We need a driverless warehouse vehicle with two roller conveyor decks, one above the other, about 100 a year. The customer runs the fleet in its own warehouses and does its own repairs. Tyres, rollers and whatever drives the rollers have to be changeable with hand tools, without taking the housing off.

It pulls up alongside a two-level station and swaps totes. The station's roller tops are 342 and 762 mm above the floor. Some sit up to 5 mm low, and the vehicle may stop up to 15 mm out along the station. Totes are 275 mm wide, 380 deep and 280 high, up to 30 kg on each deck. Once docked, a tote should be across and secured within 6 seconds, and it mustn't roll off on the way. The vehicle has to do 1 m/s and run eight hours between charges. The floors are smooth concrete with hollows and joints of up to 5 mm. It turns round in places 2.2 m wide. Keep it inside 950 x 650 x 1,200 mm high and under 200 kg empty, because it rides in a small goods lift. People work in the same aisles, so ISO 3691-4 applies to the vehicle and EN 619 to the rollers.

We're a sheet-metal and machining shop. We have no press for drawn panels, and two fitters will build these, so they need to be able to work side by side.

**Design reasoning**

**What the totes and the floor ask for**

At the limits the vehicle weighs 200 + 60 = 260 kg. Accelerating at 1 m/s² against 2% rolling drag takes 260 + 51 = 311 N, or 11.7 N m at each of two 150 mm wheels. A 30 kg tote rolling at 0.2 m/s carries 0.6 J. If the stop and the tote give 2 mm between them, the knock peaks at 600 N.

**A chassis under a 342 mm deck**

The lower station height sets the stack. From the roller tops down, the deck takes 110 mm, its feet 4 mm, and two aluminium plates 10 mm each. That leaves 179 mm above the 8 mm base plate, which clears the floor by 21 mm.

One welded frame from floor to roof would save a plate. But the chassis would then have to be wired before the decks go in, and the fitters would wait for each other. I split it into a chassis and a cabinet, joined by two dowels and four M10 screws.

**Turning, and grip in a hollow**

With a 580 mm wheelbase and 45° of lock, a steered axle sweeps a corner about 860 mm out and 700 mm ahead of the turning centre. That is a 2.2 m circle with nothing left over. Two driven wheels at mid-length turn the vehicle within 917 mm, so I use those, with four 65 mm twin-wheel casters.

On a rigid frame, a drive wheel over a 5 mm hollow spins. Springs would push equally hard empty or loaded. Instead each drive wheel shares a 20 mm steel rocker with a front caster, so its load grows with the payload. The pivot lies 150 mm ahead of the axle. A swing of 3.8° gives 150 × sin 3.8° = 9.9 mm at the wheel, and rubber buffers end it.

Driving ahead, with the weight over the axle, the drive wheels carry 310/460 × 120/270 = 0.30 of it. Their own mass brings that to about a third. At a friction of 0.6 they can brake at 0.33 × 0.6 × 9.81 = 2 m/s². On a twisted floor a rear caster goes light, and the drive wheels stay loaded.

**Drive wheels**

A 1.27 N m servo through a 20:1 planetary hub gives 1.27 × 20 × 0.9 = 23 N m, against the 11.7 needed. At 3,000 rpm the wheel does 150 rpm, or 1.18 m/s. A wheel carries about 0.33 × 260 × 9.81 / 2 = 420 N, and the hub is rated for 1.5 kN. The rim is turned aluminium with a moulded polyurethane tread.

**Rollers that come out through the bay**

A belt deck has fewer parts, but an endless belt comes off sideways, and there the cabinet's uprights stand against the rails. I use five 38 mm stainless rollers at 85.7 mm pitch, so a 380 mm tote rests on all five once it is in.

The pitch is nine chain pitches. With 12-tooth sprockets, five equal 30-link loops join roller to roller and the last roller to a 60 W gearmotor. Each loop opens at its connecting link. Moving a tote takes about (30 × 0.5 + 0.05 × 294) × 0.019 = 0.6 N m. It slips at 0.5 × 300 × 0.019 = 2.9 N m, and the motor gives 4.5.

Steel infills at axis height leave 3 mm to the rollers, and the end bar leaves 4 mm. Polyethylene guides form a 281 mm lane that flares to 322 mm at the mouth.

**A stop that holds totes and yields to fingers**

A motor that pushed the stop up would press a trapped finger with its full force. Here two springs lift it, with about 60 N together when lowered and 30 N when raised. A crank of 15 mm radius pulls it down, which takes about 45 N × 0.015 m = 0.7 N m at mid-stroke from a 1.5 N m motor.

The 30 mm stroke takes the strip from 4 mm below the roller tops to 26 mm above. Its bevelled outer edge starts 8 mm below them and lifts a tote from a low station. A knock of 600 N, 115 mm above the feet of two 12 mm shafts, bends each with 300 × 115 = 34.5 N m, or about 204 MPa. Normalised C45 yields at about 305 MPa, so it carries one knock. Fatigue at the feet is to be worked out before release. The stop rises only while a light beam across the mouth is clear.

**Housing without a drawing press**

The cabinet is a welded frame of 25 mm square tube. Over it drops a 1.2 mm steel skin, laser-cut and rolled from one blank. The chassis covers have bevels and arches that a brake can't make, so they are vacuum-formed ABS with 3° of draft, trimmed on a router. Their corner panels are printed in PA12, which needs no tool at 200 of a kind or fewer. Brackets and rails are laser-cut and bent. Axles, posts and pins are turned.

**Stopping for people**

The scanner guards 0.8 m ahead. From 1.1 m/s, the limit that the speed monitor allows, a stop takes about 0.13 m of reaction plus 1.1² / (2 × 1.5) = 0.40 m. Stop buttons, bumpers and scanner go to a safety relay, not through the computer. The relay drops the torque, both contactors and the brakes.

**Power and leads**

A 48 V, 24 Ah battery slides out at the rear. One trunk rises through a 42 mm grommet to the controls behind the front service panel. Motor leads keep slack at the rockers. On the I/O board only the bus plugs have three pins, so no bus lead fits a 24 V socket.

**Building and repairing**

One fitter completes the chassis while the other builds the decks on a bench and lowers them between the uprights. The skin follows. A long driver reaches the module screws through both decks, and rubber plugs close its holes between the rollers.

For a repair, four screws free the hood above, or the liner below, which draws out through the window. Ten more free guides, infills and chain guard. With its chains opened and two M8 screws out, a roller then lifts out through notches in the rails. A wheel comes off with twelve M4 screws.

**Check against the brief**

- Size: met, at 826 x 560 x 1,059 mm with the cap on the charging socket. Left hanging, the cap reaches about 22 mm past the front bumper. The set-up network lead on the roof reaches about 1,077 mm and hangs about 19 mm past the loading face. It must come off before the vehicle runs.
- Mass: estimates run from 160 to 182 kg; to be weighed.
- Totes: met. There are 6 mm to spare in width, 5 in depth and about 7 in height in the lower bay, but 2.5 under the liner's rounded corners. On the way the raised stop holds them in.
- Station 5 mm low: the bevel reaches 8 mm down, but whether a full 30 kg tote climbs it and the first roller is to be tested. 15 mm out along it: missed in the lower bay. The mouth catches totes up to 18 mm out on the tighter side, but at 15 mm their top corner hits the liner's 45 mm bend by 6 mm. That bend must shrink to about 20 mm. Whether a full one then slides across the rollers into the lane is to be tested.
- Transfer in 6 s: about 4 s by calculation (410 mm at 0.2 m/s, and 1 s for each stroke of the stop), to be tested.
- 1 m/s: met.
- Eight hours: missed in steady driving, otherwise to be tested. The battery allows 48 × 24 / 8 = 144 W on average. Electronics, brakes and contactors take 81 W, and rolling at 1 m/s 51 / 0.9 = 57 W. With losses, steady driving misses the eight hours: it needs a larger battery, or the customer must state fewer driving hours.
- 5 mm floor faults: the rockers have twice that travel. Climbing joints on 65 mm casters is to be tested. Backing up a 5 mm step from rest is missed: the 7 N m limit gives 2 × 7 / 0.075 = 187 N, and the rear casters need about 0.63 × 800 = 500 N. That calls for larger casters and a higher limit, which must wait for touch sensing at the cabinet's corners, because the limit also holds down the push there.
- Turning in 2.2 m: met, with 640 mm left on each side.
- Hand-tool repairs: met for rollers, tyres and all chains but the lower gearmotor's, with the skin in place. Changing a gearmotor, whose bracket is screwed from below, is to be tested. On the lower deck those screws, which also tension its chain, need the front cover off. That stays a miss until they can be turned from the bay.
- EN 619: the nips in the lane are met, at 4 mm or less against 5. Under the guides, the infills' ends are 40 mm wide and leave (85.7 - 38 - 40) / 2 = 3.9 mm, which is met too. Ends of 36 mm would need no relief slits beside the flanges, but would leave about 6 mm. The rest of the standard is to be tested.
- ISO 3691-4: missed as it stands. Scanners this small seldom reach the PL d that it asks for. The cabinet's corners overhang the bumpers, and nothing senses a touch there. Drive torque is limited when backing and turning, but not as a safety function. A site must keep 0.5 m clear there. Before any vehicle goes among people, it needs a larger scanner that reaches PL d, and touch sensing at the cabinet's corners. Whether such a scanner fits between the nose and the cabinet, and how the sensing at the corners clears the station when the vehicle docks, are to be worked out. The model still has the small scanner, and has no touch sensing at the cabinet's corners.

design.py (build123d, millimetres) builds the pieces and their assembly, and ends with product, the parts list, where each made piece names the folder of its shop programs. Its other words: bodies: what moves as one, the first standing still; joins: how the copies of a body hold; joints: a tree, each at 0 in the pose drawn; stops: copies that meet at the end of a range; couples: gears, screws, belts and cables; followers: pushed along until they touch; rolls: how it runs on the floor; springs: their two ends; cables: drawn only; order: each copy with the way it comes from, and how far; show: about six seconds of the product at work; along: threaded on before the wire is fixed; carries: the load of its use; yearly: how many are made in a year; spec: the ratings, loads, sizes and flows of such a product; drives: what moves each axis; tools: tool points with their payload. Part 1 of 4:

FILE: design.py
"""Double-layer roller conveyor AGV: a two-wheel chassis under a cabinet with two roller bays.

The front is toward -x, the bays open toward -y, and the origin lies on the floor between the drive wheels.
"""

from functools import cache
from math import atan2, cos, degrees, hypot, pi, radians, sin, tan

from build123d import *


# ---------------------------------------------------------------- fasteners and sheet
CLEAR = {3: 3.4, 4: 4.5, 5: 5.5, 6: 6.6, 8: 9, 10: 11}
PITCH = {3: 0.5, 4: 0.7, 5: 0.8, 6: 1, 8: 1.25, 10: 1.5}
CAP_HEAD = {3: 5.5, 4: 7, 5: 8.5, 6: 10, 8: 13, 10: 16}  # ISO 4762
BUTTON_HEAD = {3: 5.7, 4: 7.6, 5: 9.5, 6: 10.5}  # ISO 7380
HEX_HEAD = {8: (13, 5.3)}  # ISO 4017: across flats, height
HEX_KEY = {3: 2.5, 4: 3, 5: 4, 6: 5, 8: 6, 10: 8}
CLINCH = {3: (4.2, 6.3, 1.5), 4: (5.4, 7.9, 2), 5: (6.4, 8.7, 2), 6: (8.7, 11, 4)}  # hole, body, height
ACCESS = {6: 12, 8: 18}  # through a tube's near wall, so that a screw bears on the far one
RIVET_NUT, SMALL_GROMMET = (7, 10), (10, 14)  # M5: body, length; bore, hole
LOCK_NUT = (13, 6.8, 12.2, 9.2)  # ISO 7040 M8: across flats, their height, collar, height
BUTTON_HOLE = 22.3  # IEC 60947-5-1
SKIN_T, LIGHT_T, HEAVY_T = 1.2, 2, 3
LEAD_IN = 0.5

# ---------------------------------------------------------------- drive wheels
WHEEL_D, WHEEL_W, WHEEL_FACE = 150, 40, 277
AXLE_Z = WHEEL_D / 2
RIM_D, RIM_FACE, RIM_WEB, TREAD_EDGE = 124, -1, 17, 3
CROWN_D, CROWN_IN = 137, 4  # the tread wraps over the rim's crown
HUB_SPIGOT, WHEEL_PCD, WHEEL_SCREWS, WHEEL_SINK, WHEEL_SINK_D = 86, 98, 12, 6, 8
JACKING = (WHEEL_PCD, 3, 15)
ANCHOR_D, ANCHORS = 4, (130, 12)  # holes across the crown that the tread fills, so that it cannot creep round
HUB_D, HUB_END, RIM_BORE = 108, 44, 110
REDUCER_PILOT, REDUCER_PCD, REDUCER_FLANGE, SUN_SCREW, RATIO = 80, 94, 10, 5, 20
SUN_WAY, SUN_PLUG, SUN_PLUG_HEAD = 6, (6.6, 3, 8), (8, 1)  # the way to the sun's set screw opens toward the floor, and a plug seals it
SERVO_SIDE, SERVO_PILOT, SERVO_PCD, SERVO_SHAFT, SERVO_FLANGE = 60, 50, 70, 14, 8  # 60 mm servo flange
SERVO_L, BRAKE_L, ENCODER_L = 95, 35, 22

# ---------------------------------------------------------------- rockers and casters
# The pivots lie so far forward that the loaded frame keeps its rear casters down to 4.2 m/s2; the brakes then give 3.7 at most.
# The swing is 10 mm each way at the wheel, and the buffers end it before the bumper can reach the floor.
PIVOT_X, PIN_D, PIN_L, PIN_GROOVE, ROCK = -150, 20, 51, 15, 3.8
ROCKER_IN, ROCKER_T, ROCKER_BOSS, ROCKER_TOP = 196, 20, 55, 114
ROCKER_OUT = ROCKER_IN + ROCKER_T
BUSH_D, BUSH_L, BUSH_FLANGE = 23, 10, 1.5  # ISO 3547 flanged bush 20 x 23 x 11.5
LUG_T, LUG_GAP, LUG_R, LUG_FOOT = 8, 2, 17, 56
LUG_IN, LUG_OUT = ROCKER_IN - LUG_GAP - LUG_T, ROCKER_OUT + LUG_GAP + LUG_T
LUG_TAB, TAB_PLAY, PIN_WAY, KEEPER_WAY = (24, 6), 0.3, 24, 10
KEEPER_T, KEEPER_HOLES = 4, [(-11, -19), (11, -19)]
PIN_PLAY, GROOVE_AT = 0.04, (5.5, 6 + KEEPER_T)
BUFFER_X, BUFFER_D, BUFFER_H = (-208, 85), 20, 15
CASTER_X, CASTER_Y, CASTER_H, CASTER_D, CASTER_TRAIL = 290, 180, 90, 65, 20
CASTER_PLATE, CASTER_T, CASTER_BOLTS, CASTER_WELL = 80, 6, 60, 128
PAD_T, PAD_BACK = 8, -222

# ---------------------------------------------------------------- chassis frame
BASE_Z, BASE_T = 21, 8
BASE_TOP = BASE_Z + BASE_T
WELL_X = 70
SIDE_IN, SIDE_T, SIDE_L, SIDE_H = 261, 5, 232, 128
SIDE_OUT = SIDE_IN + SIDE_T
GUARD_R, GUARD_Z, ARCH_R, ARCH_Z, ARCH_LIP, LIP_ANGLE = 87, 76, 98, 95, 4, 30
LIP_FROM = ARCH_R - 1.5
RIB_X, RIB_T, RIB_Y, RIB_H = 56, 6, 182, 40
BEAM_X, BEAM_T, BEAM_END, BEAM_Y = 218, 6, 332, 222
BEAM_TOP = CASTER_H + BEAM_T
POSTS, POST_D, POST_SPIGOT = [(x, s * y) for x, y in ((-150, 150), (185, 215)) for s in (-1, 1)], 24, 12
TOP_Z, TOP_T, TOP_FRONT, TOP_REAR, TOP_Y = 208, 10, -180, 305, 255
POST_L, SPIGOT_L, POST_THREAD, POST_SINK = TOP_Z - BASE_TOP, 6, (10, 24), 22.4  # for ISO 10642 M10
MODULE_BOLTS, DOWELS, DOWEL_D = [(-30, -104), (140, -104), (0, 185), (140, 185)], [(-120, 0), (180, 0)], 8
DRIVER_WAY = 22  # down through both decks to the module screws
NOSE_X, NOSE_TOP, NOSE_Y, NOSE_BOLTS = 361, 127.3, 92, [(376, -70), (376, 70)]

# ---------------------------------------------------------------- chassis covers
COVER_Y, COVER_X, COVER_Z, COVER_T, COVER_GAP = 278, 400, 43, 3, 10
CORNER_X, CORNER_R, FACET_Y, FACET_R = 357, 50, 168, 100
DRAFT, DECK_Z, HUMP_Z, BROW_Z, BROW_ANGLE, BLEND = 3, 138, 202, 117, 27, 6
FRONT_HUMP = [(55, 330), (172, 236, 60), (296, 62, 40)]
FRONT_BEVEL = [(238, 273, DECK_Z), (362, 200, DECK_Z), (325, 267, 113)]
REAR_HUMP_X, REAR_HUMP_Y, REAR_HUMP_Z, REAR_HUMP_LEAN = 328, 261, 100, 4
REAR_BEVEL = [(300, 185, DECK_Z), (400, 185, DECK_Z), (300, 275, 108)]
LEDGE = [(62, 0, HUMP_Z), (62, 100, HUMP_Z), (310, 0, 121)]
EMBOSS_X, EMBOSS_W, EMBOSS_Z, EMBOSS_H, EMBOSS_SLOPE = 201, 55, 126, 2, 32
HEM_X, HEM_Z = (257, 280), 54
SIDE_SCREW, DECK_SCREW, SPOT_D, SPOT_DEPTH = (131, 69), (348, 78), 16, 1
SLOT_Z, SLOT_L, SLOT_W = 86, 29, 9
GRILLE_Z, GRILLE_HOLE, GRILLE_RINGS = 102, 2.5, [(0, 1), (4.5, 4), (9, 8), (13.5, 16), (18, 24)]
WINDOW_Z, WINDOW_L, WINDOW_W = 78, 72, 28
FIELD_W, FIELD_Z, FIELD_LEAN = (128, 108), 98, 5  # the wedge round the front window: its width below and above
PANEL = [(88, COVER_Z), (108, 109), (212, 109), (264, COVER_Z)]
LENS = [(170, 53), (174, 65), (238, 65), (248, 53)]
PANEL_R, PANEL_GAP, PANEL_LAP, PORT_Y, PORT_Z, PORT_X, PORT_D = 5, 0.3, 4, 152, 85, 384, 44
PORT_W, PORT_H, PORT_FOOT, PORT_GAP = 50, 48, (355, 373), 1  # the bracket behind the well
MUSHROOM_D, MUSHROOM_Z, MUSHROOM_FLUTES, BUTTON_STROKE, PLUNGER_D = 40, 11, 12, 5, 16
SCOOP, SCOOP_AT, WELL_T = (88, 38, 14), (156, 87), 2  # 20 mm for a finger each side of the rear mushroom
RELEASE_AT, RELEASE_D = (-64, 70), 30  # brake release button, sunk in the rear wall
SCANNER_X, SCANNER_SIDE, SCANNER_BASE, SCANNER_H = 331, 50, 22, 69
SCANNER_SCREWS, SCANNER_FOOT, FOOT_SCREWS = [(-14, -18), (14, 18)], 84, [(0, -34), (0, 34)]
SCANNER_SLOT, SCANNER_BACK, HUMP_LEAN = SCANNER_SIDE + 6, 35, 12
LAMP, LAMP_AT = (40, 18, 4), (209, 56)
SPACER_L = 8
SKIRT_IN, SKIRT_TOP, SKIRT_SCREW, SKIRT_END = 7, 55, (200, 34), (66, 81)
BUMPER_FROM, BUMPER_X, BUMPER_Y, BUMPER_CORNER, BUMPER_W, BUMPER_H = 292, 413, 276, 366, 20, 16
KEY_W, KEY_SCREWS = 18, (174, 184)

# ---------------------------------------------------------------- chassis electrics
BATTERY_X, BATTERY_Y, BATTERY, BATTERY_BOLTS, BATTERY_PLUGS = 170, -8, (250, 264, 95), [(306, -75), (306, 75)], (70, 54)  # it slides out beside the stop button
BREAKER, BREAKER_AT, BREAKER_WAY, BREAKER_RIM = (18, 32), (-110, 170), (60, 44, 10), 3  # and its opening in the rear hump
TRAY_W, TRAY_END, TRAY_HOOK, BATTERY_Z = 180, 318, 20, BEAM_TOP + LIGHT_T
SHELF_X, SHELF_Y, SHELF_Z, SHELF_BOLTS = (-255, -70), 100, 120, [(x, y) for x in (-225, -100) for y in (-112, 112)]
# Flanged cases: middle (x, y), size (x, y, z). Each has a screw in both ears
DRIVE, CONVERTER, COMPUTER = ((-126, 0), (96, 140, 36)), ((-220, 0), (56, 110, 32)), ((-208, 0), (84, 130, 42))
CODE_CAMERA, FUSE = ((0, 0), (50, 50, 48)), ((CASTER_X, CASTER_Y), (26, 44, 26))
CONTACTORS, CONTACTOR, PRECHARGE = [(135, -178), (135, 162)], (40, 40, 50), ((196, -132), (22, 50, 16))
READING_Z, LENS_L, CAMERA_WINDOW = 100, 6, (74, 108)  # the code camera sees 80 x 120 of the floor from there
CAMERA_Z, CAMERA_SEAT, CAMERA_BOLTS = READING_Z + LENS_L, (32, 40), [(-20, 78), (20, 78)]
EAR, EAR_T = 7, 3
BOARD_X, BOARD, BOARD_HOLES, STANDOFF = -116, (80, 120, 1.6), [(x, y) for x in (-35, 35) for y in (-55, 55)], 8
# The plugs along the board's front and rear edge, with their pins. Only the bus has three, so that its leads fit no socket with 24 V
PLUG_X, INLET = 33, (0, -53)
PLUG_ROWS = {-1: [("left link", 4), ("front left lamp", 2), ("drive bus", 3), ("computer bus", 3), ("front right lamp", 2), ("speaker", 2)],
             1: [("rear left lamp", 2), ("battery bus", 3), ("rear right lamp", 2), ("right link", 4)]}
TRUNK, TRUNK_HOLE, TRUNK_BORE = (-258, 0), 50, 42

# ---------------------------------------------------------------- cabinet
CAB_L, CAB_W, CAB_R, PLATE_T, ROOF_Z = 770, 560, 45, 10, 910
PLATE_Z = TOP_Z + TOP_T
CAB_Z = PLATE_Z + PLATE_T
BAY_X, BAY_W, BAY_R, SILL_Z, LINTEL_Z, DECK_PITCH = 9, 348, 20, 328, 633, 420
HOOD_W, HOOD_H, HOOD_BACK, LINER_FRONT = 344, 274, 265, -258
LINER_PLAY = 3  # under the lintel, so that the liner draws out through the window
RECESS_W, RECESS_Z, RECESS_X, LEAN = 274, (648, 860), -368, 9
SCREEN, SCREEN_CUT, SCREEN_AT, SCREEN_BODY = (204, 150), (192, 138), (-30, 108), 30  # 7 inch panel cut-out
FASCIA, FASCIA_T, BUTTONS = (266, 202), 1.5, [(103, 60), (103, 116), (103, 164)]
HATCH_W, HATCH_Z, HATCH_LAP, HATCH_SCREWS = 344, (311, 613), 20, [(y, z) for y in (-125, 125) for z in (320, 604)]
ANTENNAS, ANTENNA_H, ANTENNA_SCREW = [(-311, -145), (-311, 145)], 140, 14
BOX_X, BOX_L, BOX_W, BOX_H, VISOR_L, VISOR_H, BOX_FOOT = 248, 102, 136, 108, 49, 11, 14
BOX_SCREWS, ROOF_CAMERA_Z = [(x, y) for x in (23, 86) for y in (-77, 77)], 33
ROOF_LEAD, ROOF_CAMERA_SCREWS = (BOX_X + 50, 0), [(-37, 0), (37, 0)]
TAB_W, TAB_LEG, TAB_HOLE = 30, 24, 15
TABS = [(x, s * (CAB_W / 2 - SKIN_T), 0, -s) for x in (-240, 240) for s in (-1, 1)] + [(s * (CAB_L / 2 - SKIN_T), 0, -s, 0) for s in (-1, 1)]
TUBE, TUBE_T, UPRIGHT_Y, FOOT_BOLTS, TIE_Z = 25, 2, (-190, 215), (-150, -50, 50, 150), (300, 720)
CONTROL_Z, CONTROL_SCREW_Z, DIN_Z, DIN_L = (325, 625), (340, 610), (400, 535), 330
# On the DIN rails: name, rail, middle y, width, height, depth
MODULES = [("Cabinet converter", 0, -120, 40, 100, 100), ("Terminal strip", 0, -50, 80, 50, 42), ("Roller driver", 0, 22, 34, 90, 70),
           ("Roller driver", 0, 62, 34, 90, 70), ("Reversing relay", 0, 100, 18, 76, 60), ("Reversing relay", 0, 124, 18, 76, 60),
           ("Speed monitor", 1, -152.5, 22.5, 96, 105), ("Safety relay", 1, -105, 72, 96, 105), ("PLC", 1, 0, 130, 90, 62), ("Radio", 1, 110, 32, 100, 80)]

# ---------------------------------------------------------------- roller decks, measured from the bay's middle and the roller axes
DECK_AXES = [323, 323 + DECK_PITCH]
CHAIN_PITCH, CHAIN_ROLLER, CHAIN_PLATE, CHAIN_W, TOOTH_W = 9.525, 6.35, 8.2, 13.5, 5.3  # ISO 606 06B-1
TEETH, SPAN_LINKS, SPROCKET_D, SPROCKET_HUB, ROWS = 12, 9, 40, 25, (-195, -179)
SPROCKET_R = CHAIN_PITCH / 2 / sin(pi / TEETH)
ROLLER_D, ROLLER_WALL, ROLLER_PITCH = 38, 1.5, SPAN_LINKS * CHAIN_PITCH
ROLLER_Y = [-233 + k * ROLLER_PITCH for k in range(5)]
GAP_Y = [y + ROLLER_PITCH / 2 for y in ROLLER_Y[:-1]]
NIP = 3  # from a roller to the infills beside it: EN 619 allows 5
INFILL_W, INFILL_X, INFILL_END, INFILL_FLANGE = ROLLER_PITCH - ROLLER_D - 2 * NIP, 168.8, 40, (316, 8)
TUBE_FROM, TUBE_TO, TUBE_SEAT, CUP_L, COLLAR, PRESS = -168, 200, 35.4, 18, 3, 0.06  # H7/u6
BEARING_BORE, BEARING_D, BEARING_W, AXLE_D, AXLE_THREAD, END_FLOAT = 12, 28, 8, 14, (8, 16), 0.3  # 6001
RAIL_IN, RAIL_LOW, RAIL_HIGH, RAIL_LIP, RAIL_Y, RAIL_BOLT_Z = 205, -91, 33, 174, (-266, 227), (-58, -31)
RAIL_OUT, FLOOR = RAIL_IN + HEAVY_T, RAIL_LOW + 2 * HEAVY_T
DECK_HALF, DECK_SCREW_X = 200, 188
# A deck goes down between the uprights with the shims' thickness of play. The lower one stands on four screw heads, the upper one on four screwed sleeves.
SHIM_T, SHIM_L, REST_X, REST_Y, REST_D, REST_L = 3, 46, 195, (-140, 150), 10, 12
FRONT_TIE, REAR_TIE, FRONT_TIE_SCREWS, REAR_TIE_SCREWS = (-264, -163), (52, 226), (-240, -186), (80, 198)
GUIDE_Z, GUIDE_T, LANE, MOUTH, FLARE_Y, END_BAR = 21, 20, (135, 146), 161, -160, (130, 158)
END_BAR_Z = 11  # 4 mm from the last roller: EN 619 allows 5 at a nip
REBATE_X, CHAIN_GUARD_X, CHAIN_GUARD_Z = 167, -170.5, -30
SHIELD_X, SHIELD_Y, SHIELD_TOP, SHIELD_FOOT, SHIELD_SCREWS = -169, (-256, 147), -21, 13, [(-177, -213), (-177, 120)]
ANGLE_Y, ANGLE_L, ANGLE_H, LINER_SCREWS, LINER_SCREW_Z = -41, 398, 34, (-80, 80), 60
MOTOR_DROP, MOTOR_FACE, MOTOR_SIDE, MOTOR_PCD, MOTOR_SHAFT = 30, -165, 60, 70, 10
MOTOR_Y, MOTOR_Z = ROLLER_Y[-1] + ROLLER_PITCH * cos(radians(MOTOR_DROP)), -ROLLER_PITCH * sin(radians(MOTOR_DROP))
MOTOR_FEET = [(x, y) for x in (-140, -114) for y in (-18, 18)]
KEY_WAYS, KEY_WAY_D = [(BAY_X + x, MOTOR_Y + y) for x, y in MOTOR_FEET], 12  # up through both plates to the lower chain's tension screws
STRIP, STRIP_Y, STRIP_Z, FITTING, FITTING_X, FITTING_Z = (318, 46, 10), -259, -31, (22, 5), (-114, -50, 50, 114), 6
STRIP_BEVEL = (4, 7)  # lifts a load that comes from a station up to 8 mm low
POCKET, POCKET_NOTCH = (24, 6), 10  # round each fitting, and from its middle up through the bevel
POCKET_DEPTH = 4  # fittings and screw heads rise past the mouth beam without breaking it
STROKE, GATE_T, GATE_HALF, GATE_Z, GATE_LIP = 30, 4, 130, -52, -178
SHAFT_D, SHAFT_PLAY, SHAFT_X, SHAFT_Y, SHAFT_THREAD, SHAFT_FOOT, SHAFT_SCREWS = 12, 0.02, 85, -202, (5, 12), (40, 6), (28, 3, 30)
SLIDER_D, SLIDER_L, SLIDER_PLAN, SLIDER_FLANGE, SLIDER_SCREW, SLIDER_SINK = 21, 30, (42, 27), 6, 16, 4.1  # LMH12
SLIDER_FLOAT = 1.2  # each way in the rear bearing: the holes of shafts and carrier may be 1 mm out together
SPRING_D, SPRING_WIRE, SPRING_COILS, SPRING_FREE = 25, 1.5, 8, 84
SPRING_Z = FLOOR + SHAFT_FOOT[1]
SHAFT_L, SPRING_L = GATE_Z + SLIDER_FLANGE + STROKE - FLOOR, GATE_Z - GATE_T - SPRING_Z
CRANK_Z, CRANK_Y, CRANK_D, CRANK_T, CRANK_BORE, FOLLOWER_D, STOP_MOTOR_SCREW, STOP_MOTOR_L = -54.5, -168.5, 42, 8, 6, 13, 14, 70
SWITCHES, SWITCH_GAP, SWITCH_TRAVEL = [(60, -72), (34, -48)], 1, 2  # down, up: each answers within 2 mm of its end
BEAM_AT, BEAM_SCREW, BEAM_WINDOW = (0, GAP_Y[-1]), 13, (40, 11)  # looks up through the last infill at a load that has arrived
# The mouth beam crosses between the stop and the skin, 7 mm above the rollers. Its two heads stand behind the window's jambs.
EYE, EYE_X, EYE_Z, EYE_LENS, EYE_SCREWS, EYE_SPACER = (20, 8, 40), 186, -8, 26, (-2, 14), 4
EYE_Y = FRONT_TIE[0] - EYE_SPACER - EYE[1] / 2

UP, DOWN, FORE, AFT, NEAR, FAR = (0, 0, 1), (0, 0, -1), (-1, 0, 0), (1, 0, 0), (0, -1, 0), (0, 1, 0)
CUT = Mode.SUBTRACT
STANDING = (Align.CENTER, Align.CENTER, Align.MIN)
HANGING = (Align.CENTER, Align.CENTER, Align.MAX)


# ================================================================ sketches and features that many pieces share
def outline(*corners):
    """A polygon; a corner (x, y, r) is rounded."""
    with BuildSketch() as sketch:
        Polygon(*[c[:2] for c in corners], align=None)
        for x, y, *r in corners:
            if r and r[0]:
                fillet(sketch.vertices().sort_by_distance((x, y, 0))[0], r[0])
    return sketch.sketch


def both_sides(*corners):
    """The corners of one half (y > 0, from -x to +x), and their mirror image."""
    return [(x, -y, *r) for x, y, *r in corners] + list(corners[::-1])


def bent(t, *points, r=None):
    """The section of a bent sheet. The metal lies left of the line through the points; r is the inside radius."""
    r, path = r or t, [Vector(p) for p in points]
    left = [(b - a).normalized().rotate(Axis.Z, 90) for a, b in zip(path, path[1:])]
    face, back = [], []
    for p, m, n in zip(path, left[:1] + left, left + left[-1:]):
        q, turn = p + (m + n) * (t / (1 + m.dot(n))), m.cross(n).Z
        radii = (0, 0) if abs(turn) < 1e-6 else (r + t, r) if turn > 0 else (r, r + t)
        face.append((p.X, p.Y, radii[0]))
        back.append((q.X, q.Y, radii[1]))
    return outline(*face, *back[::-1])


def ring(d, count, start=0):
    return [(d / 2 * cos(radians(start + 360 * k / count)), d / 2 * sin(radians(start + 360 * k / count))) for k in range(count)]


def square(side, x=0, y=0):
    return [(x + a * side / 2, y + b * side / 2) for a in (-1, 1) for b in (-1, 1)]


def holes(d, points, plane=Plane.XY, depth=1000):
    """Holes through the piece in hand, or to a depth on both sides of the plane."""
    with Locations(*[plane.location * Pos(*p) for p in points]):
        Hole(d / 2, depth)


def block(x, y, z, mode=Mode.ADD):
    """A box between two x, two y and two z."""
    with Locations((sum(x) / 2, sum(y) / 2, sum(z) / 2)):
        Box(abs(x[1] - x[0]), abs(y[1] - y[0]), abs(z[1] - z[0]), mode=mode)


def boss(d, z0, z1, points=((0, 0),), plane=Plane.XY, mode=Mode.ADD):
    """Cylinders between two heights above the plane."""
    with Locations(*[plane.location * Pos(x, y, (z0 + z1) / 2) for x, y in points]):
        Cylinder(d / 2, abs(z1 - z0), mode=mode)


def turned(*profile, mode=Mode.ADD):
    """Revolves a half section of (diameter, z) about Z."""
    revolve(Plane.XZ * outline(*[(d / 2, z, *r) for d, z, *r in profile]), Axis.Z, mode=mode)


def blind_thread(d, depth, z, way):
    """A tapped hole on the axis, from height z in direction way, with its deeper core hole."""
    boss(d, z, z + way * depth, mode=CUT)
    boss(round(d - PITCH[d] + 0.01, 1), z, z + way * (depth + 3 * PITCH[d]), mode=CUT)


def at(point, axis=UP, x=None):
    """The place with its origin at the point and its z along the axis."""
    return Location(Plane(origin=point, z_dir=axis, x_dir=x or (AFT if abs(axis[0]) < 0.9 else FAR)))


def level(z):
    return Plane.XY.offset(z)


def across(y):
    """The plane of (x, z) at that y; its normal is -y."""
    return Plane.XZ.offset(-y)


def along(x):
    """The plane of (y, z) at that x; its normal is +x."""
    return Plane.YZ.offset(x)


def ears(case):
    """The screw holes of a flanged case."""
    (x, y), (_, width, _) = case
    return [(x, y + s * (width / 2 + EAR)) for s in (-1, 1)]


# ================================================================ chassis frame
def bumper_plan(inset):
    """The outside of a bumper edge, or a line that far inside it."""
    plan = outline(*both_sides((0, BUMPER_Y), (BUMPER_CORNER, BUMPER_Y, 60), (BUMPER_X, FACET_Y, FACET_R)))
    with BuildSketch() as sketch:
        add(plan)
        if inset:
            offset(amount=-inset, kind=Kind.INTERSECTION)
        split(bisect_by=along(BUMPER_FROM))
    return sketch.sketch


BASE_CASE_SCREWS = ears(DRIVE) + ears(CONVERTER) + ears(PRECHARGE) + [p for middle in CONTACTORS for p in ears((middle, CONTACTOR))]


def make_base_plate():
    with BuildPart() as part:
        with BuildSketch():
            Rectangle(2 * BUMPER_FROM, 2 * (COVER_Y - SKIRT_IN) - 1)
            add(bumper_plan(BUMPER_W))
            add(bumper_plan(BUMPER_W), rotation=180)
            with Locations((0, LUG_IN + 60), (0, -LUG_IN - 60)):
                RectangleRounded(2 * WELL_X, 120, 6, mode=CUT)
            RectangleRounded(*CAMERA_WINDOW, 6, mode=CUT)
            with Locations(*[(PIVOT_X, s * y) for s in (-1, 1) for y in (LUG_IN + LUG_T / 2, LUG_OUT - LUG_T / 2)]):
                Rectangle(LUG_TAB[0] + TAB_PLAY, LUG_T + TAB_PLAY, mode=CUT)
        extrude(amount=BASE_T)
        holes(CASTER_WELL, [(a * CASTER_X, b * CASTER_Y) for a, b in square(2)])
        holes(POST_SPIGOT + 0.4, POSTS)
        holes(6, [(x, s * (ROCKER_IN + ROCKER_T / 2)) for x in BUFFER_X for s in (-1, 1)])
        holes(5, SHELF_BOLTS + [(s * x, y) for x, y in NOSE_BOLTS for s in (-1, 1)])
        holes(4, BASE_CASE_SCREWS)
    return part.part


def make_side_plate():
    """Bridges the wheel well, and shows as the black guard inside the arch. Reamer, tap, rocker pin and keeper screws pass through it."""
    with BuildPart() as part:
        with BuildSketch():
            with Locations((0, ARCH_Z)):
                Circle(ARCH_R + 8)
            with Locations((0, (BASE_TOP + ARCH_Z + ARCH_R) / 2)):
                Rectangle(2 * SIDE_L, ARCH_Z + ARCH_R - BASE_TOP, mode=Mode.INTERSECT)
            add(outline((-SIDE_L, BASE_TOP), (SIDE_L, BASE_TOP), (SIDE_L, SIDE_H, 8), (-SIDE_L, SIDE_H, 8)))
            with Locations((0, GUARD_Z)):
                Circle(GUARD_R, mode=CUT)
            with Locations((-EMBOSS_X, SLOT_Z)):
                SlotOverall(SLOT_L + 4, SLOT_W + 4, mode=CUT)
        extrude(amount=SIDE_T)
        holes(38, [(EMBOSS_X, GRILLE_Z)])
        holes(PIN_WAY, [(s * PIVOT_X, AXLE_Z) for s in (-1, 1)])
        holes(KEEPER_WAY, [(s * PIVOT_X + x, AXLE_Z + z) for s in (-1, 1) for x, z in KEEPER_HOLES])
        holes(CLEAR[3], [(x + s * 24, z) for x, z in ((-EMBOSS_X, SLOT_Z), (EMBOSS_X, GRILLE_Z)) for s in (-1, 1)])
        holes(5, [(s * x, z) for x, z in (SIDE_SCREW, SKIRT_SCREW) for s in (-1, 1)])
        holes(3, [(0, z) for z in KEY_SCREWS])
    return part.part


def make_cross_rib():
    """On its raised middle the front one carries the code camera, the rear one the battery tray."""
    half = [(RIB_Y, 0), (RIB_Y, RIB_H, 8), (TRAY_W / 2 + 20, RIB_H, 8), (TRAY_W / 2, BEAM_TOP - BASE_TOP)]
    with BuildPart() as part:
        extrude(outline(*half, *[(-x, y, *r) for x, y, *r in half[::-1]]), amount=RIB_T)
        holes(CLEAR[5], [(y, z - BASE_TOP) for y, z in CAMERA_BOLTS])
    return part.part


def make_rear_beam():
    """Carries the rear casters, the battery and the fuses."""
    with BuildPart() as part:
        extrude(Plane.XZ * bent(BEAM_T, (BEAM_END, BEAM_TOP), (BEAM_X, BEAM_TOP), (BEAM_X, BASE_TOP), r=8), amount=BEAM_Y, both=True)
        holes(CLEAR[8], [p for s in (-1, 1) for p in square(CASTER_BOLTS, CASTER_X, s * CASTER_Y)])
        holes(4, ears(FUSE))
        holes(6, BATTERY_BOLTS)
    return part.part


def make_lug():
    with BuildPart() as part:
        with BuildSketch():
            Circle(LUG_R)
            foot = BASE_TOP - AXLE_Z
            Polygon((-LUG_FOOT / 2, foot), (LUG_FOOT / 2, foot), (LUG_R, 0), (-LUG_R, 0), align=None)
            with Locations((0, foot)):
                Rectangle(LUG_TAB[0], 2 * LUG_TAB[1])
        extrude(amount=LUG_T)
        holes(PIN_D, [(0, 0)])
        holes(5, KEEPER_HOLES)
    return part.part


def make_post():
    c, foot = LEAD_IN, -SPIGOT_L
    with BuildPart() as part:
        turned((0, foot), (POST_SPIGOT - 2 * c, foot), (POST_SPIGOT, foot + c), (POST_SPIGOT, 0), (POST_D, 0), (POST_D, POST_L - c), (POST_D - 2 * c, POST_L), (0, POST_L))
        blind_thread(*POST_THREAD, POST_L, -1)
    return part.part


def make_top_plate():
    with BuildPart() as part:
        extrude(outline(*both_sides((TOP_FRONT, TOP_Y, 70), (TOP_REAR, TOP_Y, 20))), amount=TOP_T)
        with BuildSketch():
            with Locations((50, 35)):
                RectangleRounded(200, 220, 20)  # hand hole
        extrude(amount=TOP_T, mode=CUT)
        with Locations(*[(x, y, TOP_T) for x, y in POSTS]):
            CounterSinkHole(CLEAR[10] / 2, POST_SINK / 2, counter_sink_angle=90)
        holes(10, MODULE_BOLTS)
        holes(DOWEL_D, DOWELS)
        holes(KEY_WAY_D, KEY_WAYS)
    return part.part


def make_nose_bracket():
    """Holds the scanner and the depth camera in front, the charging contacts and the brake release behind, and the end of each cover."""
    web, foot = NOSE_X - HEAVY_T, BUMPER_X - BUMPER_W - 9
    with BuildPart() as part:
        extrude(Plane.XZ * bent(HEAVY_T, (300, NOSE_TOP - HEAVY_T), (web, NOSE_TOP - HEAVY_T), (web, BASE_TOP), (foot, BASE_TOP)), amount=NOSE_Y, both=True)
        holes(CLEAR[5], NOSE_BOLTS)
        holes(CLINCH[5][0], DECK_SCREWS)
        holes(8, [(SCANNER_X + x, y) for x, y in SCANNER_SCREWS])
        holes(3, [(SCANNER_X + x, y) for x, y in FOOT_SCREWS])
        holes(14, [(SCANNER_X, 0)])
        holes(CLEAR[4], [(s * 30, WINDOW_Z) for s in (-1, 1)], along(NOSE_X))
        holes(24, [(0, WINDOW_Z)], along(NOSE_X))
        holes(BUTTON_HOLE, [RELEASE_AT], along(NOSE_X))
    return part.part


def make_port_bracket():
    """Carries the charging socket or the rear stop button, so that a push or a kick goes into the frame and no lead ends on a cover."""
    (heel, toe), low, high = PORT_FOOT, PORT_Z - PORT_H / 2, PORT_Z + PORT_H / 2
    near, far = PORT_Y - PORT_W / 2, PORT_Y + PORT_W / 2
    cheek = outline((heel, BASE_TOP), (toe, BASE_TOP), (toe, low, 3), (PORT_X + 1, low), (PORT_X + 1, high), (toe - 3, high, 3), (heel, low, 10))
    with BuildPart() as part:
        extrude(level(BASE_TOP) * bent(HEAVY_T, (heel, near), (PORT_X, near), (PORT_X, far), (heel, far)), amount=high - BASE_TOP, dir=UP)
        extrude(across(PORT_Y) * cheek, amount=PORT_W, both=True, mode=Mode.INTERSECT)
        holes(BUTTON_HOLE, [(PORT_Y, PORT_Z)], along(PORT_X))
    return part.part


def make_scanner_foot():
    """The scanner stays on it when the front cover slides off; its back closes the cover's slot."""
    half, rise = SCANNER_SIDE / 2, HUMP_Z - 3 - NOSE_TOP
    section = bent(HEAVY_T, (-SCANNER_BACK - rise * tan(radians(HUMP_LEAN)), rise), (-SCANNER_BACK, 0), (half, 0))
    with BuildPart() as part:
        extrude(Plane.XZ * section, amount=SCANNER_FOOT / 2, both=True)
        for s in (-1, 1):
            block((-SCANNER_FOOT, -half), (s * (SCANNER_SLOT / 2 - 1), s * SCANNER_FOOT), (0, HUMP_Z), CUT)
        holes(CLEAR[3], SCANNER_SCREWS + FOOT_SCREWS)
        holes(14, [(0, 0)])
    return part.part


def make_camera_bracket():
    """Holds the code camera at its reading distance. Lens and lights look through the opening."""
    reach, half = CAMERA_SEAT
    with BuildPart() as part:
        extrude(Plane.XZ * bent(HEAVY_T, (reach, CAMERA_Z), (-RIB_X, CAMERA_Z), (-RIB_X, CAMERA_BOLTS[0][1] - 12)), amount=half, both=True)
        extrude(level(CAMERA_Z) * rounded(44, 44, 4), amount=HEAVY_T, both=True, mode=CUT)
        holes(CLINCH[4][0], ears(CODE_CAMERA))
        holes(CLINCH[5][0], CAMERA_BOLTS, along(-RIB_X))
    return part.part


# ================================================================ rockers and wheels
def buffer_land(x):
    """The height of the arm's underside that meets the buffer at x at the end of the rocker's swing."""
    reach, drop = abs(x - PIVOT_X) + BUFFER_D / 2, AXLE_Z - BASE_TOP - BUFFER_H
    return round(reach * sin(radians(ROCK)) - drop * cos(radians(ROCK)), 1)


def make_rocker_arm(chamfers=True):
    """Its origin is on the wheel's axis."""
    front, rear = map(buffer_land, BUFFER_X)
    seat, top, tail = CASTER_H + PAD_T - AXLE_Z, ROCKER_TOP - AXLE_Z, BUFFER_X[1] + 14
    with BuildPart() as part:
        with BuildSketch():
            Circle(ROCKER_BOSS)
            add(outline((0, front), (0, rear), (tail, rear, 3), (tail, 12, 6), (0, 30), (PIVOT_X + 50, 24, 60), (PIVOT_X - 40, top, 60), (PAD_BACK - 26, top, 6),
                        (PAD_BACK - 26, seat), (PAD_BACK, seat), (PAD_BACK, front, 4)))
        extrude(amount=ROCKER_T)
        holes(REDUCER_PILOT, [(0, 0)])
        holes(BUSH_D, [(PIVOT_X, 0)])
        if chamfers:
            chamfer([e for e in part.edges().filter_by(GeomType.CIRCLE) if e.is_closed and e.center().Z > 1], LEAD_IN)
        holes(CLEAR[6], ring(REDUCER_PCD, 6))
    return part.part


def make_caster_pad():
    half = CASTER_PLATE / 2 + 2
    with BuildPart() as part:
        extrude(outline(*both_sides((-half, half, 6), (PAD_BACK + CASTER_X, half, 3))), amount=PAD_T)
        holes(8, square(CASTER_BOLTS))
    return part.part


def make_rocker_pin():
    d, groove = PIN_D - PIN_PLAY, GROOVE_AT
    with BuildPart() as part:
        turned((0, 0), (d - 2, 0), (d, 1), (d, groove[0]), (PIN_GROOVE, groove[0]), (PIN_GROOVE, groove[1]), (d, groove[1]), (d, PIN_L - 1), (d - 2, PIN_L), (0, PIN_L))
    return part.part


def make_keeper():
    top = -PIN_GROOVE / 2 - 0.1
    with BuildPart() as part:
        extrude(outline((-19, -27, 3), (19, -27, 3), (19, top, 3), (-19, top, 3)), amount=KEEPER_T)
        holes(CLEAR[5], KEEPER_HOLES)
    return part.part


def crown():
    """The half section of the rim under the tread, from its outer face inward."""
    near, far = RIM_FACE - CROWN_IN, CROWN_IN - WHEEL_W
    return [(RIM_D, RIM_FACE), (RIM_D, near), (CROWN_D, near), (CROWN_D, far), (RIM_D, far), (RIM_D, -WHEEL_W)]


def make_wheel_rim():
    """z = 0 is 1 mm outside its outer face."""
    c, face = LEAD_IN, RIM_FACE
    with BuildPart() as part:
        turned((HUB_SPIGOT + 2 * c, face), *crown(), (RIM_BORE + 2 * c, -WHEEL_W), (RIM_BORE, c - WHEEL_W), (RIM_BORE, -RIM_WEB),
               (HUB_SPIGOT + 2 * c, -RIM_WEB), (HUB_SPIGOT, c - RIM_WEB), (HUB_SPIGOT, face - c))
        with Locations(*[(x, y, face) for x, y in ring(WHEEL_PCD, WHEEL_SCREWS)]):
            CounterBoreHole(CLEAR[4] / 2, WHEEL_SINK_D / 2, WHEEL_SINK + face)
        holes(4, ring(*JACKING))  # for jacking screws
        holes(ANCHOR_D, ring(*ANCHORS))
    return part.part


def make_tread():
    with BuildPart() as part:
        turned((WHEEL_D, RIM_FACE, TREAD_EDGE), (WHEEL_D, -WHEEL_W, TREAD_EDGE), *crown()[::-1])
        boss(ANCHOR_D, CROWN_IN - WHEEL_W, RIM_FACE - CROWN_IN, ring(*ANCHORS))
    return part.part


# The planetary wheel reducer: z = 0 is the face on the rocker. The carrier stands still and the ring gear's housing is the hub.
def make_reducer_carrier():
    with BuildPart() as part:
        turned((SERVO_PILOT, -ROCKER_T), (REDUCER_PILOT - 2, -ROCKER_T), (REDUCER_PILOT - 0.03, 1 - ROCKER_T), (REDUCER_PILOT - 0.03, 0), (HUB_D, 0),
               (HUB_D, REDUCER_FLANGE), (70, REDUCER_FLANGE), (70, 41), (12, 41), (12, 17), (30, 17), (30, 4 - ROCKER_T), (SERVO_PILOT, 4 - ROCKER_T))
        boss(10, 41, 43, ring(40, 3))
        boss(29, 43, 53, ring(40, 3))  # planets
        boss(6, 0, REDUCER_FLANGE, ring(REDUCER_PCD, 6), mode=CUT)
        boss(5, -ROCKER_T, 12 - ROCKER_T, ring(SERVO_PCD, 4, 45), mode=CUT)
        boss(SUN_WAY, 0, HUB_D, [(0, SUN_SCREW)], Plane.XZ, CUT)  # way to the sun's set screw
    return part.part


def make_reducer_plug():
    (d, bore, length), (head, height) = SUN_PLUG, SUN_PLUG_HEAD
    with BuildPart() as part:
        turned((0, height), (head, height, height / 2), (head, 0), (d, 0), (d, 1 - length), (d - 1, -length), (bore, -length), (bore, 0), (0, 0))
    return part.part


def make_reducer_hub():
    face = WHEEL_FACE - ROCKER_OUT - 1.5
    with BuildPart() as part:
        turned((90, 12), (HUB_D, 12), (HUB_D, HUB_END), (HUB_SPIGOT - 0.03, HUB_END), (HUB_SPIGOT - 0.03, face - 1), (HUB_SPIGOT - 2, face), (0, face),
               (0, 54), (70, 54), (70, 42), (84, 42), (84, 40), (90, 40))
        boss(4, HUB_END - 12, HUB_END, ring(WHEEL_PCD, WHEEL_SCREWS), mode=CUT)
        caps = ring(64, 3, 60) + [(0, 0)]
        boss(8, face - 2.5, face, caps, mode=CUT)
        boss(6.5, face - 2.5, face - 0.3, caps)  # cap screws and oil plug
        with BuildSketch(level(face - 2)):
            with Locations(*caps):
                RegularPolygon(1.5, 6, major_radius=False)
        extrude(amount=2, mode=CUT)
    return part.part


def make_reducer_sun():
    with BuildPart() as part:
        turned((SERVO_SHAFT, -15), (28, -15), (28, 16), (10, 16), (10, 53.5), (0, 53.5), (0, 11), (SERVO_SHAFT, 11))
        block((-2.5, 2.5), (0, 9.3), (-15, 11), CUT)  # keyway, DIN 6885
        boss(5, 0, 14, [(0, SUN_SCREW)], Plane.XZ, CUT)
    return part.part


def make_sleeve(bore, d, length):
    """Bearing rings, seals, spacers, washers and the room of a coil spring."""
    with BuildPart() as part:
        Cylinder(d / 2, length, align=STANDING)
        Hole(bore / 2)
    return part.part


# The servo motor: z = 0 is its flange face, and its sockets point to +y.
def servo_section(notched=True):
    with BuildSketch() as sketch:
        RectangleRounded(SERVO_SIDE, SERVO_SIDE, 6)
        if notched:
            with Locations(*ring(SERVO_PCD + 10, 4, 45)):
                RectangleRounded(17.5, 17.5, 5, mode=CUT)
    return sketch.sketch


def make_motor_housing():
    with BuildPart() as part:
        extrude(servo_section(), amount=-SERVO_L)
        extrude(servo_section(False), amount=-SERVO_FLANGE)
        boss(SERVO_PILOT - 0.03, 0, 3)
        block((-9, 9), (29, 42), (-88, -66))
        boss(46, -83, -14, mode=CUT)
        boss(32, -92, -5, mode=CUT)
        holes(SERVO_SHAFT + 1, [(0, 0)])
        holes(CLEAR[5], ring(SERVO_PCD, 4, 45))
    return part.part


def make_motor_rotor():
    with BuildPart() as part:
        boss(SERVO_SHAFT, -SERVO_L - BRAKE_L - 8, 30)
        boss(27, -74, -24)
        block((-2.5, 2.5), (0, 9), (8, 28))  # key, DIN 6885
    return part.part


def make_motor_brake():
    with BuildPart() as part:
        extrude(servo_section(), amount=-BRAKE_L)
        block((-6, 6), (29, 40), (-24, -10))
        holes(SERVO_SHAFT + 1, [(0, 0)])
    return part.part


def make_motor_encoder():
    with BuildPart() as part:
        extrude(servo_section(), amount=-ENCODER_L)
        block((-8, 8), (29, 40), (-21, -1))  # sockets for the drive and the speed monitor
        boss(20, -10, 0, mode=CUT)
    return part.part


def make_bush():
    with BuildPart() as part:
        turned((PIN_D + 0.02, BUSH_FLANGE), (30, BUSH_FLANGE), (30, 0), (BUSH_D, 0), (BUSH_D, 0.5 - BUSH_L), (BUSH_D - 1, -BUSH_L), (PIN_D + 0.02, -BUSH_L))
    return part.part


def make_buffer():
    with BuildPart() as part:
        boss(BUFFER_D, 0, BUFFER_H)
        boss(6, -BASE_T, 0)
    return part.part


# The twin-wheel caster: z = 0 is the floor, on the swivel's axis.
def make_caster_plate():
    with BuildPart() as part:
        with BuildSketch(level(CASTER_H)):
            RectangleRounded(CASTER_PLATE, CASTER_PLATE, 8)
        extrude(amount=-CASTER_T)
        holes(CLEAR[8], square(CASTER_BOLTS))
        boss(56, 78, CASTER_H - CASTER_T)
        boss(20, 71, 78)
        boss(28, 68, 71)
    return part.part


def make_caster_fork():
    with BuildPart() as part:
        boss(56, 66.5, 77.9)
        extrude(Plane.XZ * outline((-24, 67), (CASTER_TRAIL - 8, 21, 8), (CASTER_TRAIL + 13, 21, 8), (CASTER_TRAIL + 13, 45), (24, 67)), amount=6, both=True)
        boss(20.1, 71, 78, mode=CUT)
        boss(29, 67.5, 71.1, mode=CUT)
        holes(10.1, [(CASTER_TRAIL, CASTER_D / 2)], Plane.XZ)
    return part.part


def make_caster_wheel():
    with BuildPart() as part:
        for s in (-1, 1):
            turned((0, s * 6.2), (CASTER_D, s * 6.2, 2), (CASTER_D, s * 22, 2), (0, s * 22))
        boss(10, -7, 7)
    return part.part


# ================================================================ chassis covers, drawn with their nose toward +x
def cover_plan(inset, side=COVER_Y):
    """The outline of the covers at their lower edge, or a line that far inside it."""
    corner = COVER_X - (COVER_X - CORNER_X) * (side - FACET_Y) / (COVER_Y - FACET_Y)
    plan = outline(*both_sides((-40, side), (corner, side, CORNER_R), (COVER_X, FACET_Y, FACET_R)))
    with BuildSketch() as sketch:
        add(plan)
        offset(amount=-inset, kind=Kind.INTERSECTION)
    return sketch.sketch


def wall_inset(z):
    return (z - COVER_Z) * tan(radians(DRAFT))

@cache
def cover_walls(depth=0):
    """The drafted block that both covers are carved from, or the one that lies that deep inside it."""
    foot = COVER_Z - 10
    with BuildPart() as part:
        extrude(level(foot) * cover_plan(wall_inset(foot) + depth), amount=HUMP_Z - foot, taper=DRAFT)
    return part.part


def slope(points, s=1):
    a, b, c = (Vector(x, s * y, z) for x, y, z in points)
    normal = (b - a).cross(c - a)
    return Plane(a, z_dir=normal if normal.Z > 0 else -normal)


def creases(solid):
    """The sharp edges of a cover's outside."""
    faces = {}
    for face in solid.faces():
        for edge in face.edges():
            faces.setdefault(edge, []).append(face)
    sharp = [e for e, pair in faces.items() if len(pair) == 2 and pair[0].normal_at(e @ 0.5).get_angle(pair[1].normal_at(e @ 0.5)) > 2]
    return [e for e in sharp if (e @ 0.5).Z > COVER_Z and (e @ 0.5).X > 0]


def emboss(s, depth):
    """The raised field on a side wall."""
    wall = Plane((EMBOSS_X, s * COVER_Y, COVER_Z), x_dir=(-s, 0, 0), z_dir=(0, s * cos(radians(DRAFT)), sin(radians(DRAFT)))).offset(EMBOSS_H - depth)
    inset = depth * tan(radians(EMBOSS_SLOPE / 2))
    w, top = EMBOSS_W / 2 - inset, EMBOSS_Z - COVER_Z - inset
    with BuildPart() as part:
        extrude(wall * outline((-w - 4.4, -12), (w + 4.4, -12), (w, top, 4), (-w, top, 4)), amount=-EMBOSS_H - 0.5, taper=EMBOSS_SLOPE - 90)
    return part.part


def nose_field(depth):
    """The field round the front window. It grows out of the wall toward the lower edge."""
    lean, inset = radians(FIELD_LEAN), depth * tan(radians(EMBOSS_SLOPE / 2))
    face = Plane((COVER_X - wall_inset(FIELD_Z), 0, FIELD_Z), x_dir=FAR, z_dir=(cos(lean), 0, sin(lean))).offset(-depth)
    (below, above), foot = [w / 2 - inset for w in FIELD_W], COVER_Z - FIELD_Z - 12
    with BuildPart() as part:
        extrude(face * outline((-below, foot), (below, foot), (above, 4), (-above, 4)), amount=-EMBOSS_H - 0.8, taper=EMBOSS_SLOPE - 90)
    return part.part


@cache
def cover_body(front):
    """The outside of a cover as one solid, and the room inside it."""
    with BuildPart() as deck:
        add(cover_walls())
        split(bisect_by=level(DECK_Z), keep=Keep.BOTTOM)
        for s in (-1, 1):
            split(bisect_by=slope(FRONT_BEVEL if front else REAR_BEVEL, s), keep=Keep.BOTTOM)
        if front:
            brow = wall_inset(BROW_Z) - 90 * tan(radians(BROW_ANGLE))
            extrude(level(BROW_Z - 90) * cover_plan(brow, 400), amount=120, taper=BROW_ANGLE, mode=Mode.INTERSECT)
    with BuildPart() as ledge:
        add(cover_walls())
        split(bisect_by=slope(LEDGE), keep=Keep.BOTTOM)
    with BuildPart() as body:
        if front:
            extrude(level(DECK_Z - 10) * outline(*both_sides((-60, 330), *FRONT_HUMP)), amount=100, taper=HUMP_LEAN)
        else:
            extrude(level(REAR_HUMP_Z) * outline(*both_sides((-60, REAR_HUMP_Y), (REAR_HUMP_X, REAR_HUMP_Y, 25))), amount=130, taper=REAR_HUMP_LEAN)
        add(cover_walls(), mode=Mode.INTERSECT)
        if not front:
            fillet(creases(body.part), BLEND)
        add([deck.part] if front else [deck.part, ledge.part])
        fillet(creases(body.part), BLEND)
        split(bisect_by=along(-COVER_GAP))
    with BuildPart() as shell:
        add(body.part)
        offset(amount=-COVER_T, openings=[shell.faces().sort_by(Axis.X)[0], shell.faces().sort_by(Axis.Z)[0]])
    with BuildPart() as room:
        add(body.part)
        add(shell.part, mode=CUT)
        add([emboss(s, COVER_T) for s in (-1, 1)] + [nose_field(COVER_T)] * front)
    with BuildPart() as outside:
        add([body.part, emboss(-1, 0), emboss(1, 0)] + [nose_field(0)] * front)
    return outside.part, room.part


def grille():
    return [(EMBOSS_X + x, GRILLE_Z + z) for r, count in GRILLE_RINGS for x, z in ring(2 * r, count)]


def arch():
    with BuildSketch() as sketch:
        with Locations((0, ARCH_Z)):
            Circle(ARCH_R)
        Polygon((0, 0), (ARCH_R - 8, 0), (ARCH_R - 1, ARCH_Z), (0, ARCH_Z), align=None)
    return sketch.sketch


def arch_lip(s):
    """What is taken off the wall round the arch."""
    sections = []
    for r in (LIP_FROM, ARCH_R + ARCH_LIP + 2):
        depth, lean = (ARCH_R + ARCH_LIP - r) * tan(radians(LIP_ANGLE)), radians(DRAFT) * LIP_FROM / r
        wall = Plane((0, s * (COVER_Y - wall_inset(ARCH_Z) - depth), ARCH_Z), x_dir=(-s, 0, 0), z_dir=(0, s * cos(lean), sin(lean)))
        with BuildSketch(wall) as section:
            Ellipse(r, r / cos(lean))
        sections.append(section.sketch)
    with BuildPart() as part:
        loft(sections, ruled=True)
    return part.part


def hem():
    """The lower edge steps up round the corners."""
    return outline((HEM_X[0], COVER_Z), (HEM_X[0], 0), (COVER_X, 0), (COVER_X, HEM_Z), (HEM_X[1], HEM_Z, 6))


def panel_notch(s):
    """Runs out below the lower edge."""
    (y0, z0), (y1, z1), (y2, z2), (y3, z3) = PANEL
    more = 8 / (z1 - z0)
    return outline((s * (y0 + more * (y0 - y1)), z0 - 8), (s * y1, z1, PANEL_R), (s * y2, z2, PANEL_R), (s * (y3 + more * (y3 - y2)), z3 - 8))


def link_slot():
    with BuildSketch() as sketch:
        with Locations((EMBOSS_X, SLOT_Z)):
            SlotOverall(SLOT_L, SLOT_W)
    return sketch.sketch


def rounded(length, width, r, x=0, y=0):
    return outline(*[(x + a * length / 2, y + b * width / 2, r) for a, b in ((-1, -1), (1, -1), (1, 1), (-1, 1))])


def nose_window():
    return rounded(WINDOW_L, WINDOW_W, 10, 0, WINDOW_Z)


def scanner_slot():
    """The front cover slides off past the trunk and the scanner"""
    end, half = SCANNER_X + SCANNER_SLOT / 2, SCANNER_SLOT / 2
    return outline((-5, -half, 9), (end, -half, 9), (end, half, 9), (-5, half, 9))


def breaker_way(grow=0):
    length, width, r = BREAKER_WAY
    return rounded(length + 2 * grow, width + 2 * grow, r + grow, *BREAKER_AT)


def cover_slots(front):
    """The slots in a cover's top, by which it slides off past the posts"""
    passed = [(POST_D + 8, abs(x), y) for x, y in POSTS if (x < 0) == front]
    return [outline((0, y - d / 2, 5), (x + d / 2, y - d / 2, 12), (x + d / 2, y + d / 2, 12), (0, y + d / 2, 5)) for d, x, y in passed]


SPOT_Y = COVER_Y - wall_inset(SIDE_SCREW[1]) - SPOT_DEPTH
DECK_SCREWS = [(DECK_SCREW[0], s * DECK_SCREW[1]) for s in (-1, 1)]


def make_cover(front):
    outside, room = cover_body(front)
    with BuildPart() as part:
        add(outside)
        add(room, mode=CUT)
        block((COVER_GAP, 500), (-300, 300), (COVER_Z, 300), Mode.INTERSECT)
        extrude(Plane.XZ * arch(), amount=300, both=True, mode=CUT)
        for s in (-1, 1):
            add(arch_lip(s), mode=CUT)
            extrude(across(s * 270) * hem(), amount=30, both=True, mode=CUT)
            extrude(along(330) * panel_notch(s), amount=100, dir=AFT, mode=CUT)
            boss(SPOT_D, -s * SPOT_Y, -s * 300, [SIDE_SCREW], Plane.XZ, CUT)
        boss(SPOT_D, DECK_Z - SPOT_DEPTH, DECK_Z + 1, DECK_SCREWS, mode=CUT)
        holes(CLEAR[6], [SIDE_SCREW], Plane.XZ)
        holes(CLEAR[6], DECK_SCREWS)
        extrude(across(COVER_Y) * link_slot(), amount=20, both=True, mode=CUT)
        extrude(along(COVER_X) * nose_window(), amount=20, both=True, mode=CUT)
        for slot in cover_slots(front):
            extrude(level(HUMP_Z) * slot, amount=COVER_T + 1, both=True, mode=CUT)
        if front:
            holes(GRILLE_HOLE, grille(), across(-COVER_Y), 20)
            extrude(level(DECK_Z - 10) * scanner_slot(), amount=HUMP_Z, dir=UP, mode=CUT)
        else:
            holes(RELEASE_D, [RELEASE_AT], along(COVER_X), 20)
            extrude(along(REAR_HUMP_X) * breaker_way(), amount=20, both=True, mode=CUT)
    return part.part


def make_front_cover():
    return make_cover(True)


def make_rear_cover():
    return make_cover(False)


def wall_patch(corners, grow, outer, inner):
    """The part of the end wall inside an outline of (y, z), between two depths."""
    with BuildPart() as part:
        with BuildSketch(along(330)):
            add(outline(*corners))
            offset(amount=grow, kind=Kind.INTERSECTION)
        extrude(amount=100)
        add(cover_walls(outer), mode=Mode.INTERSECT)
        add(cover_walls(inner), mode=CUT)
    return part.part


def make_panel():
    """A dark corner panel. Its rim is bonded behind the cover."""
    (y0, z0), (y1, z1), (y2, z2), (y3, z3) = PANEL
    with BuildPart() as rim:
        add(wall_patch(PANEL, PANEL_LAP, COVER_T + 0.15, COVER_T + 2))
        split(bisect_by=level(LENS[1][1] + 3))
    with BuildPart() as part:
        add(wall_patch([(y0, z0), (y1, z1, PANEL_R), (y2, z2, PANEL_R), (y3, z3)], -PANEL_GAP, 0, COVER_T + 0.4))
        add(rim.part)
        extrude(along(330) * outline(*LENS), amount=100, dir=AFT, mode=CUT)
    return part.part


def make_plain_panel():
    with BuildPart() as part:
        add(make_panel())
        mirror(about=Plane.XZ, mode=Mode.REPLACE)
    return part.part


def make_port_panel():
    """Its well passes over the charging socket, and doesn't carry it."""
    with BuildPart() as part:
        add(make_panel())
        boss(PORT_D + 2 * WELL_T, PORT_X + PORT_GAP, COVER_X - 8, [(PORT_Y, PORT_Z)], Plane.YZ)
        holes(PORT_D, [(PORT_Y, PORT_Z)], Plane.YZ)
    return part.part


def make_stop_panel():
    """Its well opens into a scoop, whose floor lies 3 mm behind the pressed mushroom: finger and thumb reach the rim to twist it free."""
    (length, width, r), back = SCOOP, PORT_X + PORT_GAP
    with BuildPart() as dish:
        extrude(along(back) * rounded(length + 2 * WELL_T, width + 2 * WELL_T, r + WELL_T, *SCOOP_AT), amount=30, dir=AFT)
        add(cover_walls(1), mode=Mode.INTERSECT)
    with BuildPart() as part:
        add([make_port_panel(), dish.part])
        extrude(along(back + WELL_T) * rounded(*SCOOP, *SCOOP_AT), amount=30, dir=AFT, mode=CUT)
        holes(PORT_D, [(PORT_Y, PORT_Z)], Plane.YZ)
    return part.part


HUMP_BACK = Plane((REAR_HUMP_X, 0, REAR_HUMP_Z), x_dir=FAR, z_dir=(cos(radians(REAR_HUMP_LEAN)), 0, sin(radians(REAR_HUMP_LEAN))))


def make_breaker_well():
    """Leads from the rear hump to the battery's breaker, which is thrown and padlocked from outside. Its rim is bonded on the cover."""
    floor = BATTERY_X + BATTERY[0] / 2 + PORT_GAP
    with BuildPart() as part:
        extrude(along(floor) * breaker_way(BREAKER_RIM), amount=40, dir=AFT)
        split(bisect_by=HUMP_BACK.offset(0.1))
        extrude(along(floor) * breaker_way(-PANEL_GAP), amount=40, dir=AFT)
        split(bisect_by=HUMP_BACK.offset(WELL_T), keep=Keep.BOTTOM)
        extrude(along(floor + WELL_T) * breaker_way(-PANEL_GAP - WELL_T), amount=40, dir=AFT, mode=CUT)
        extrude(along(floor) * rounded(BREAKER[0] + 4, BREAKER[1] + 4, 2, *BREAKER_AT), amount=WELL_T, dir=AFT, mode=CUT)
    return part.part


def make_port_lens():
    return wall_patch(LENS, -0.2, 0, COVER_T + 0.4)


def make_plain_lens():
    with BuildPart() as part:
        add(make_port_lens())
        mirror(about=Plane.XZ, mode=Mode.REPLACE)
    return part.part


def lamp_seat(s):
    """The place of an LED module on the inside of the skirt; it shines over the skirt's edge into the lens."""
    y, z = LAMP_AT
    facet = Vector(COVER_Y - FACET_Y, s * (COVER_X - CORNER_X)).normalized()
    point = Vector(COVER_X - (COVER_X - CORNER_X) * (y - FACET_Y) / (COVER_Y - FACET_Y), s * y, z) - facet * SKIRT_IN
    return Location(Plane(point, x_dir=facet.cross(Vector(UP)), z_dir=-facet))


def make_lamp():
    with BuildPart() as part:
        Box(*LAMP, align=STANDING)
    return part.part


def make_scanner_plate():
    """Open behind, so that it slides off with the cover."""
    with BuildPart() as part:
        with BuildSketch():
            with Locations((8, 0)):
                RectangleRounded(76, 104, 3)
            with Locations((-5, 0)):
                RectangleRounded(SCANNER_SIDE + 12, SCANNER_SIDE + 2, 2, mode=CUT)
        extrude(amount=1.5)
    return part.part


def make_skirt():
    with BuildPart() as part:
        with BuildSketch(level(BASE_Z)):
            add(cover_plan(SKIRT_IN - LIGHT_T))
            add(cover_plan(SKIRT_IN), mode=CUT)
        extrude(amount=SKIRT_TOP - BASE_Z)
        extrude(Plane.XZ * outline((SKIRT_END[0], BASE_Z), (BUMPER_FROM, BASE_Z), (BUMPER_FROM, BASE_Z + BUMPER_H), (500, BASE_Z + BUMPER_H), (500, SKIRT_TOP + 5),
                                   (SKIRT_END[1] + 2, SKIRT_TOP + 5)), amount=300, both=True, mode=Mode.INTERSECT)
        holes(CLEAR[5], [SKIRT_SCREW], Plane.XZ)
    return part.part


def make_bumper():
    with BuildPart() as part:
        extrude(level(BASE_Z) * bumper_plan(0), amount=BUMPER_H)
        fillet([e for e in part.edges() if (e @ 0.5).X > BUMPER_FROM + 1 and abs((e @ 0).Z - (e @ 1).Z) < 0.01], 6)
        extrude(level(BASE_Z) * bumper_plan(BUMPER_W), amount=BASE_T, mode=CUT)
        extrude(level(BASE_TOP) * bumper_plan(BUMPER_W + 8), amount=BUMPER_H, mode=CUT)
        extrude(level(BASE_TOP + 4) * bumper_plan(BUMPER_W), amount=BUMPER_H, mode=CUT)
    return part.part


def make_cover_key():
    """Keeps the gap between the covers."""
    with BuildPart() as part:
        extrude(Plane.YZ * bent(LIGHT_T, (-SIDE_IN - 11, HUMP_Z - 3), (-SIDE_IN, HUMP_Z - 3), (-SIDE_IN, KEY_SCREWS[0] - 6)), amount=KEY_W / 2, both=True)
        holes(CLEAR[3], [(0, z) for z in KEY_SCREWS], Plane.XZ)
    return part.part


# ================================================================ chassis electrics
def hat(t, half, top, foot):
    """The section of a bridge that stands on the base plate; half and top are inside sizes."""
    return bent(t, (-foot, BASE_TOP), (-half, BASE_TOP), (-half, top), (half, top), (half, BASE_TOP), (foot, BASE_TOP))
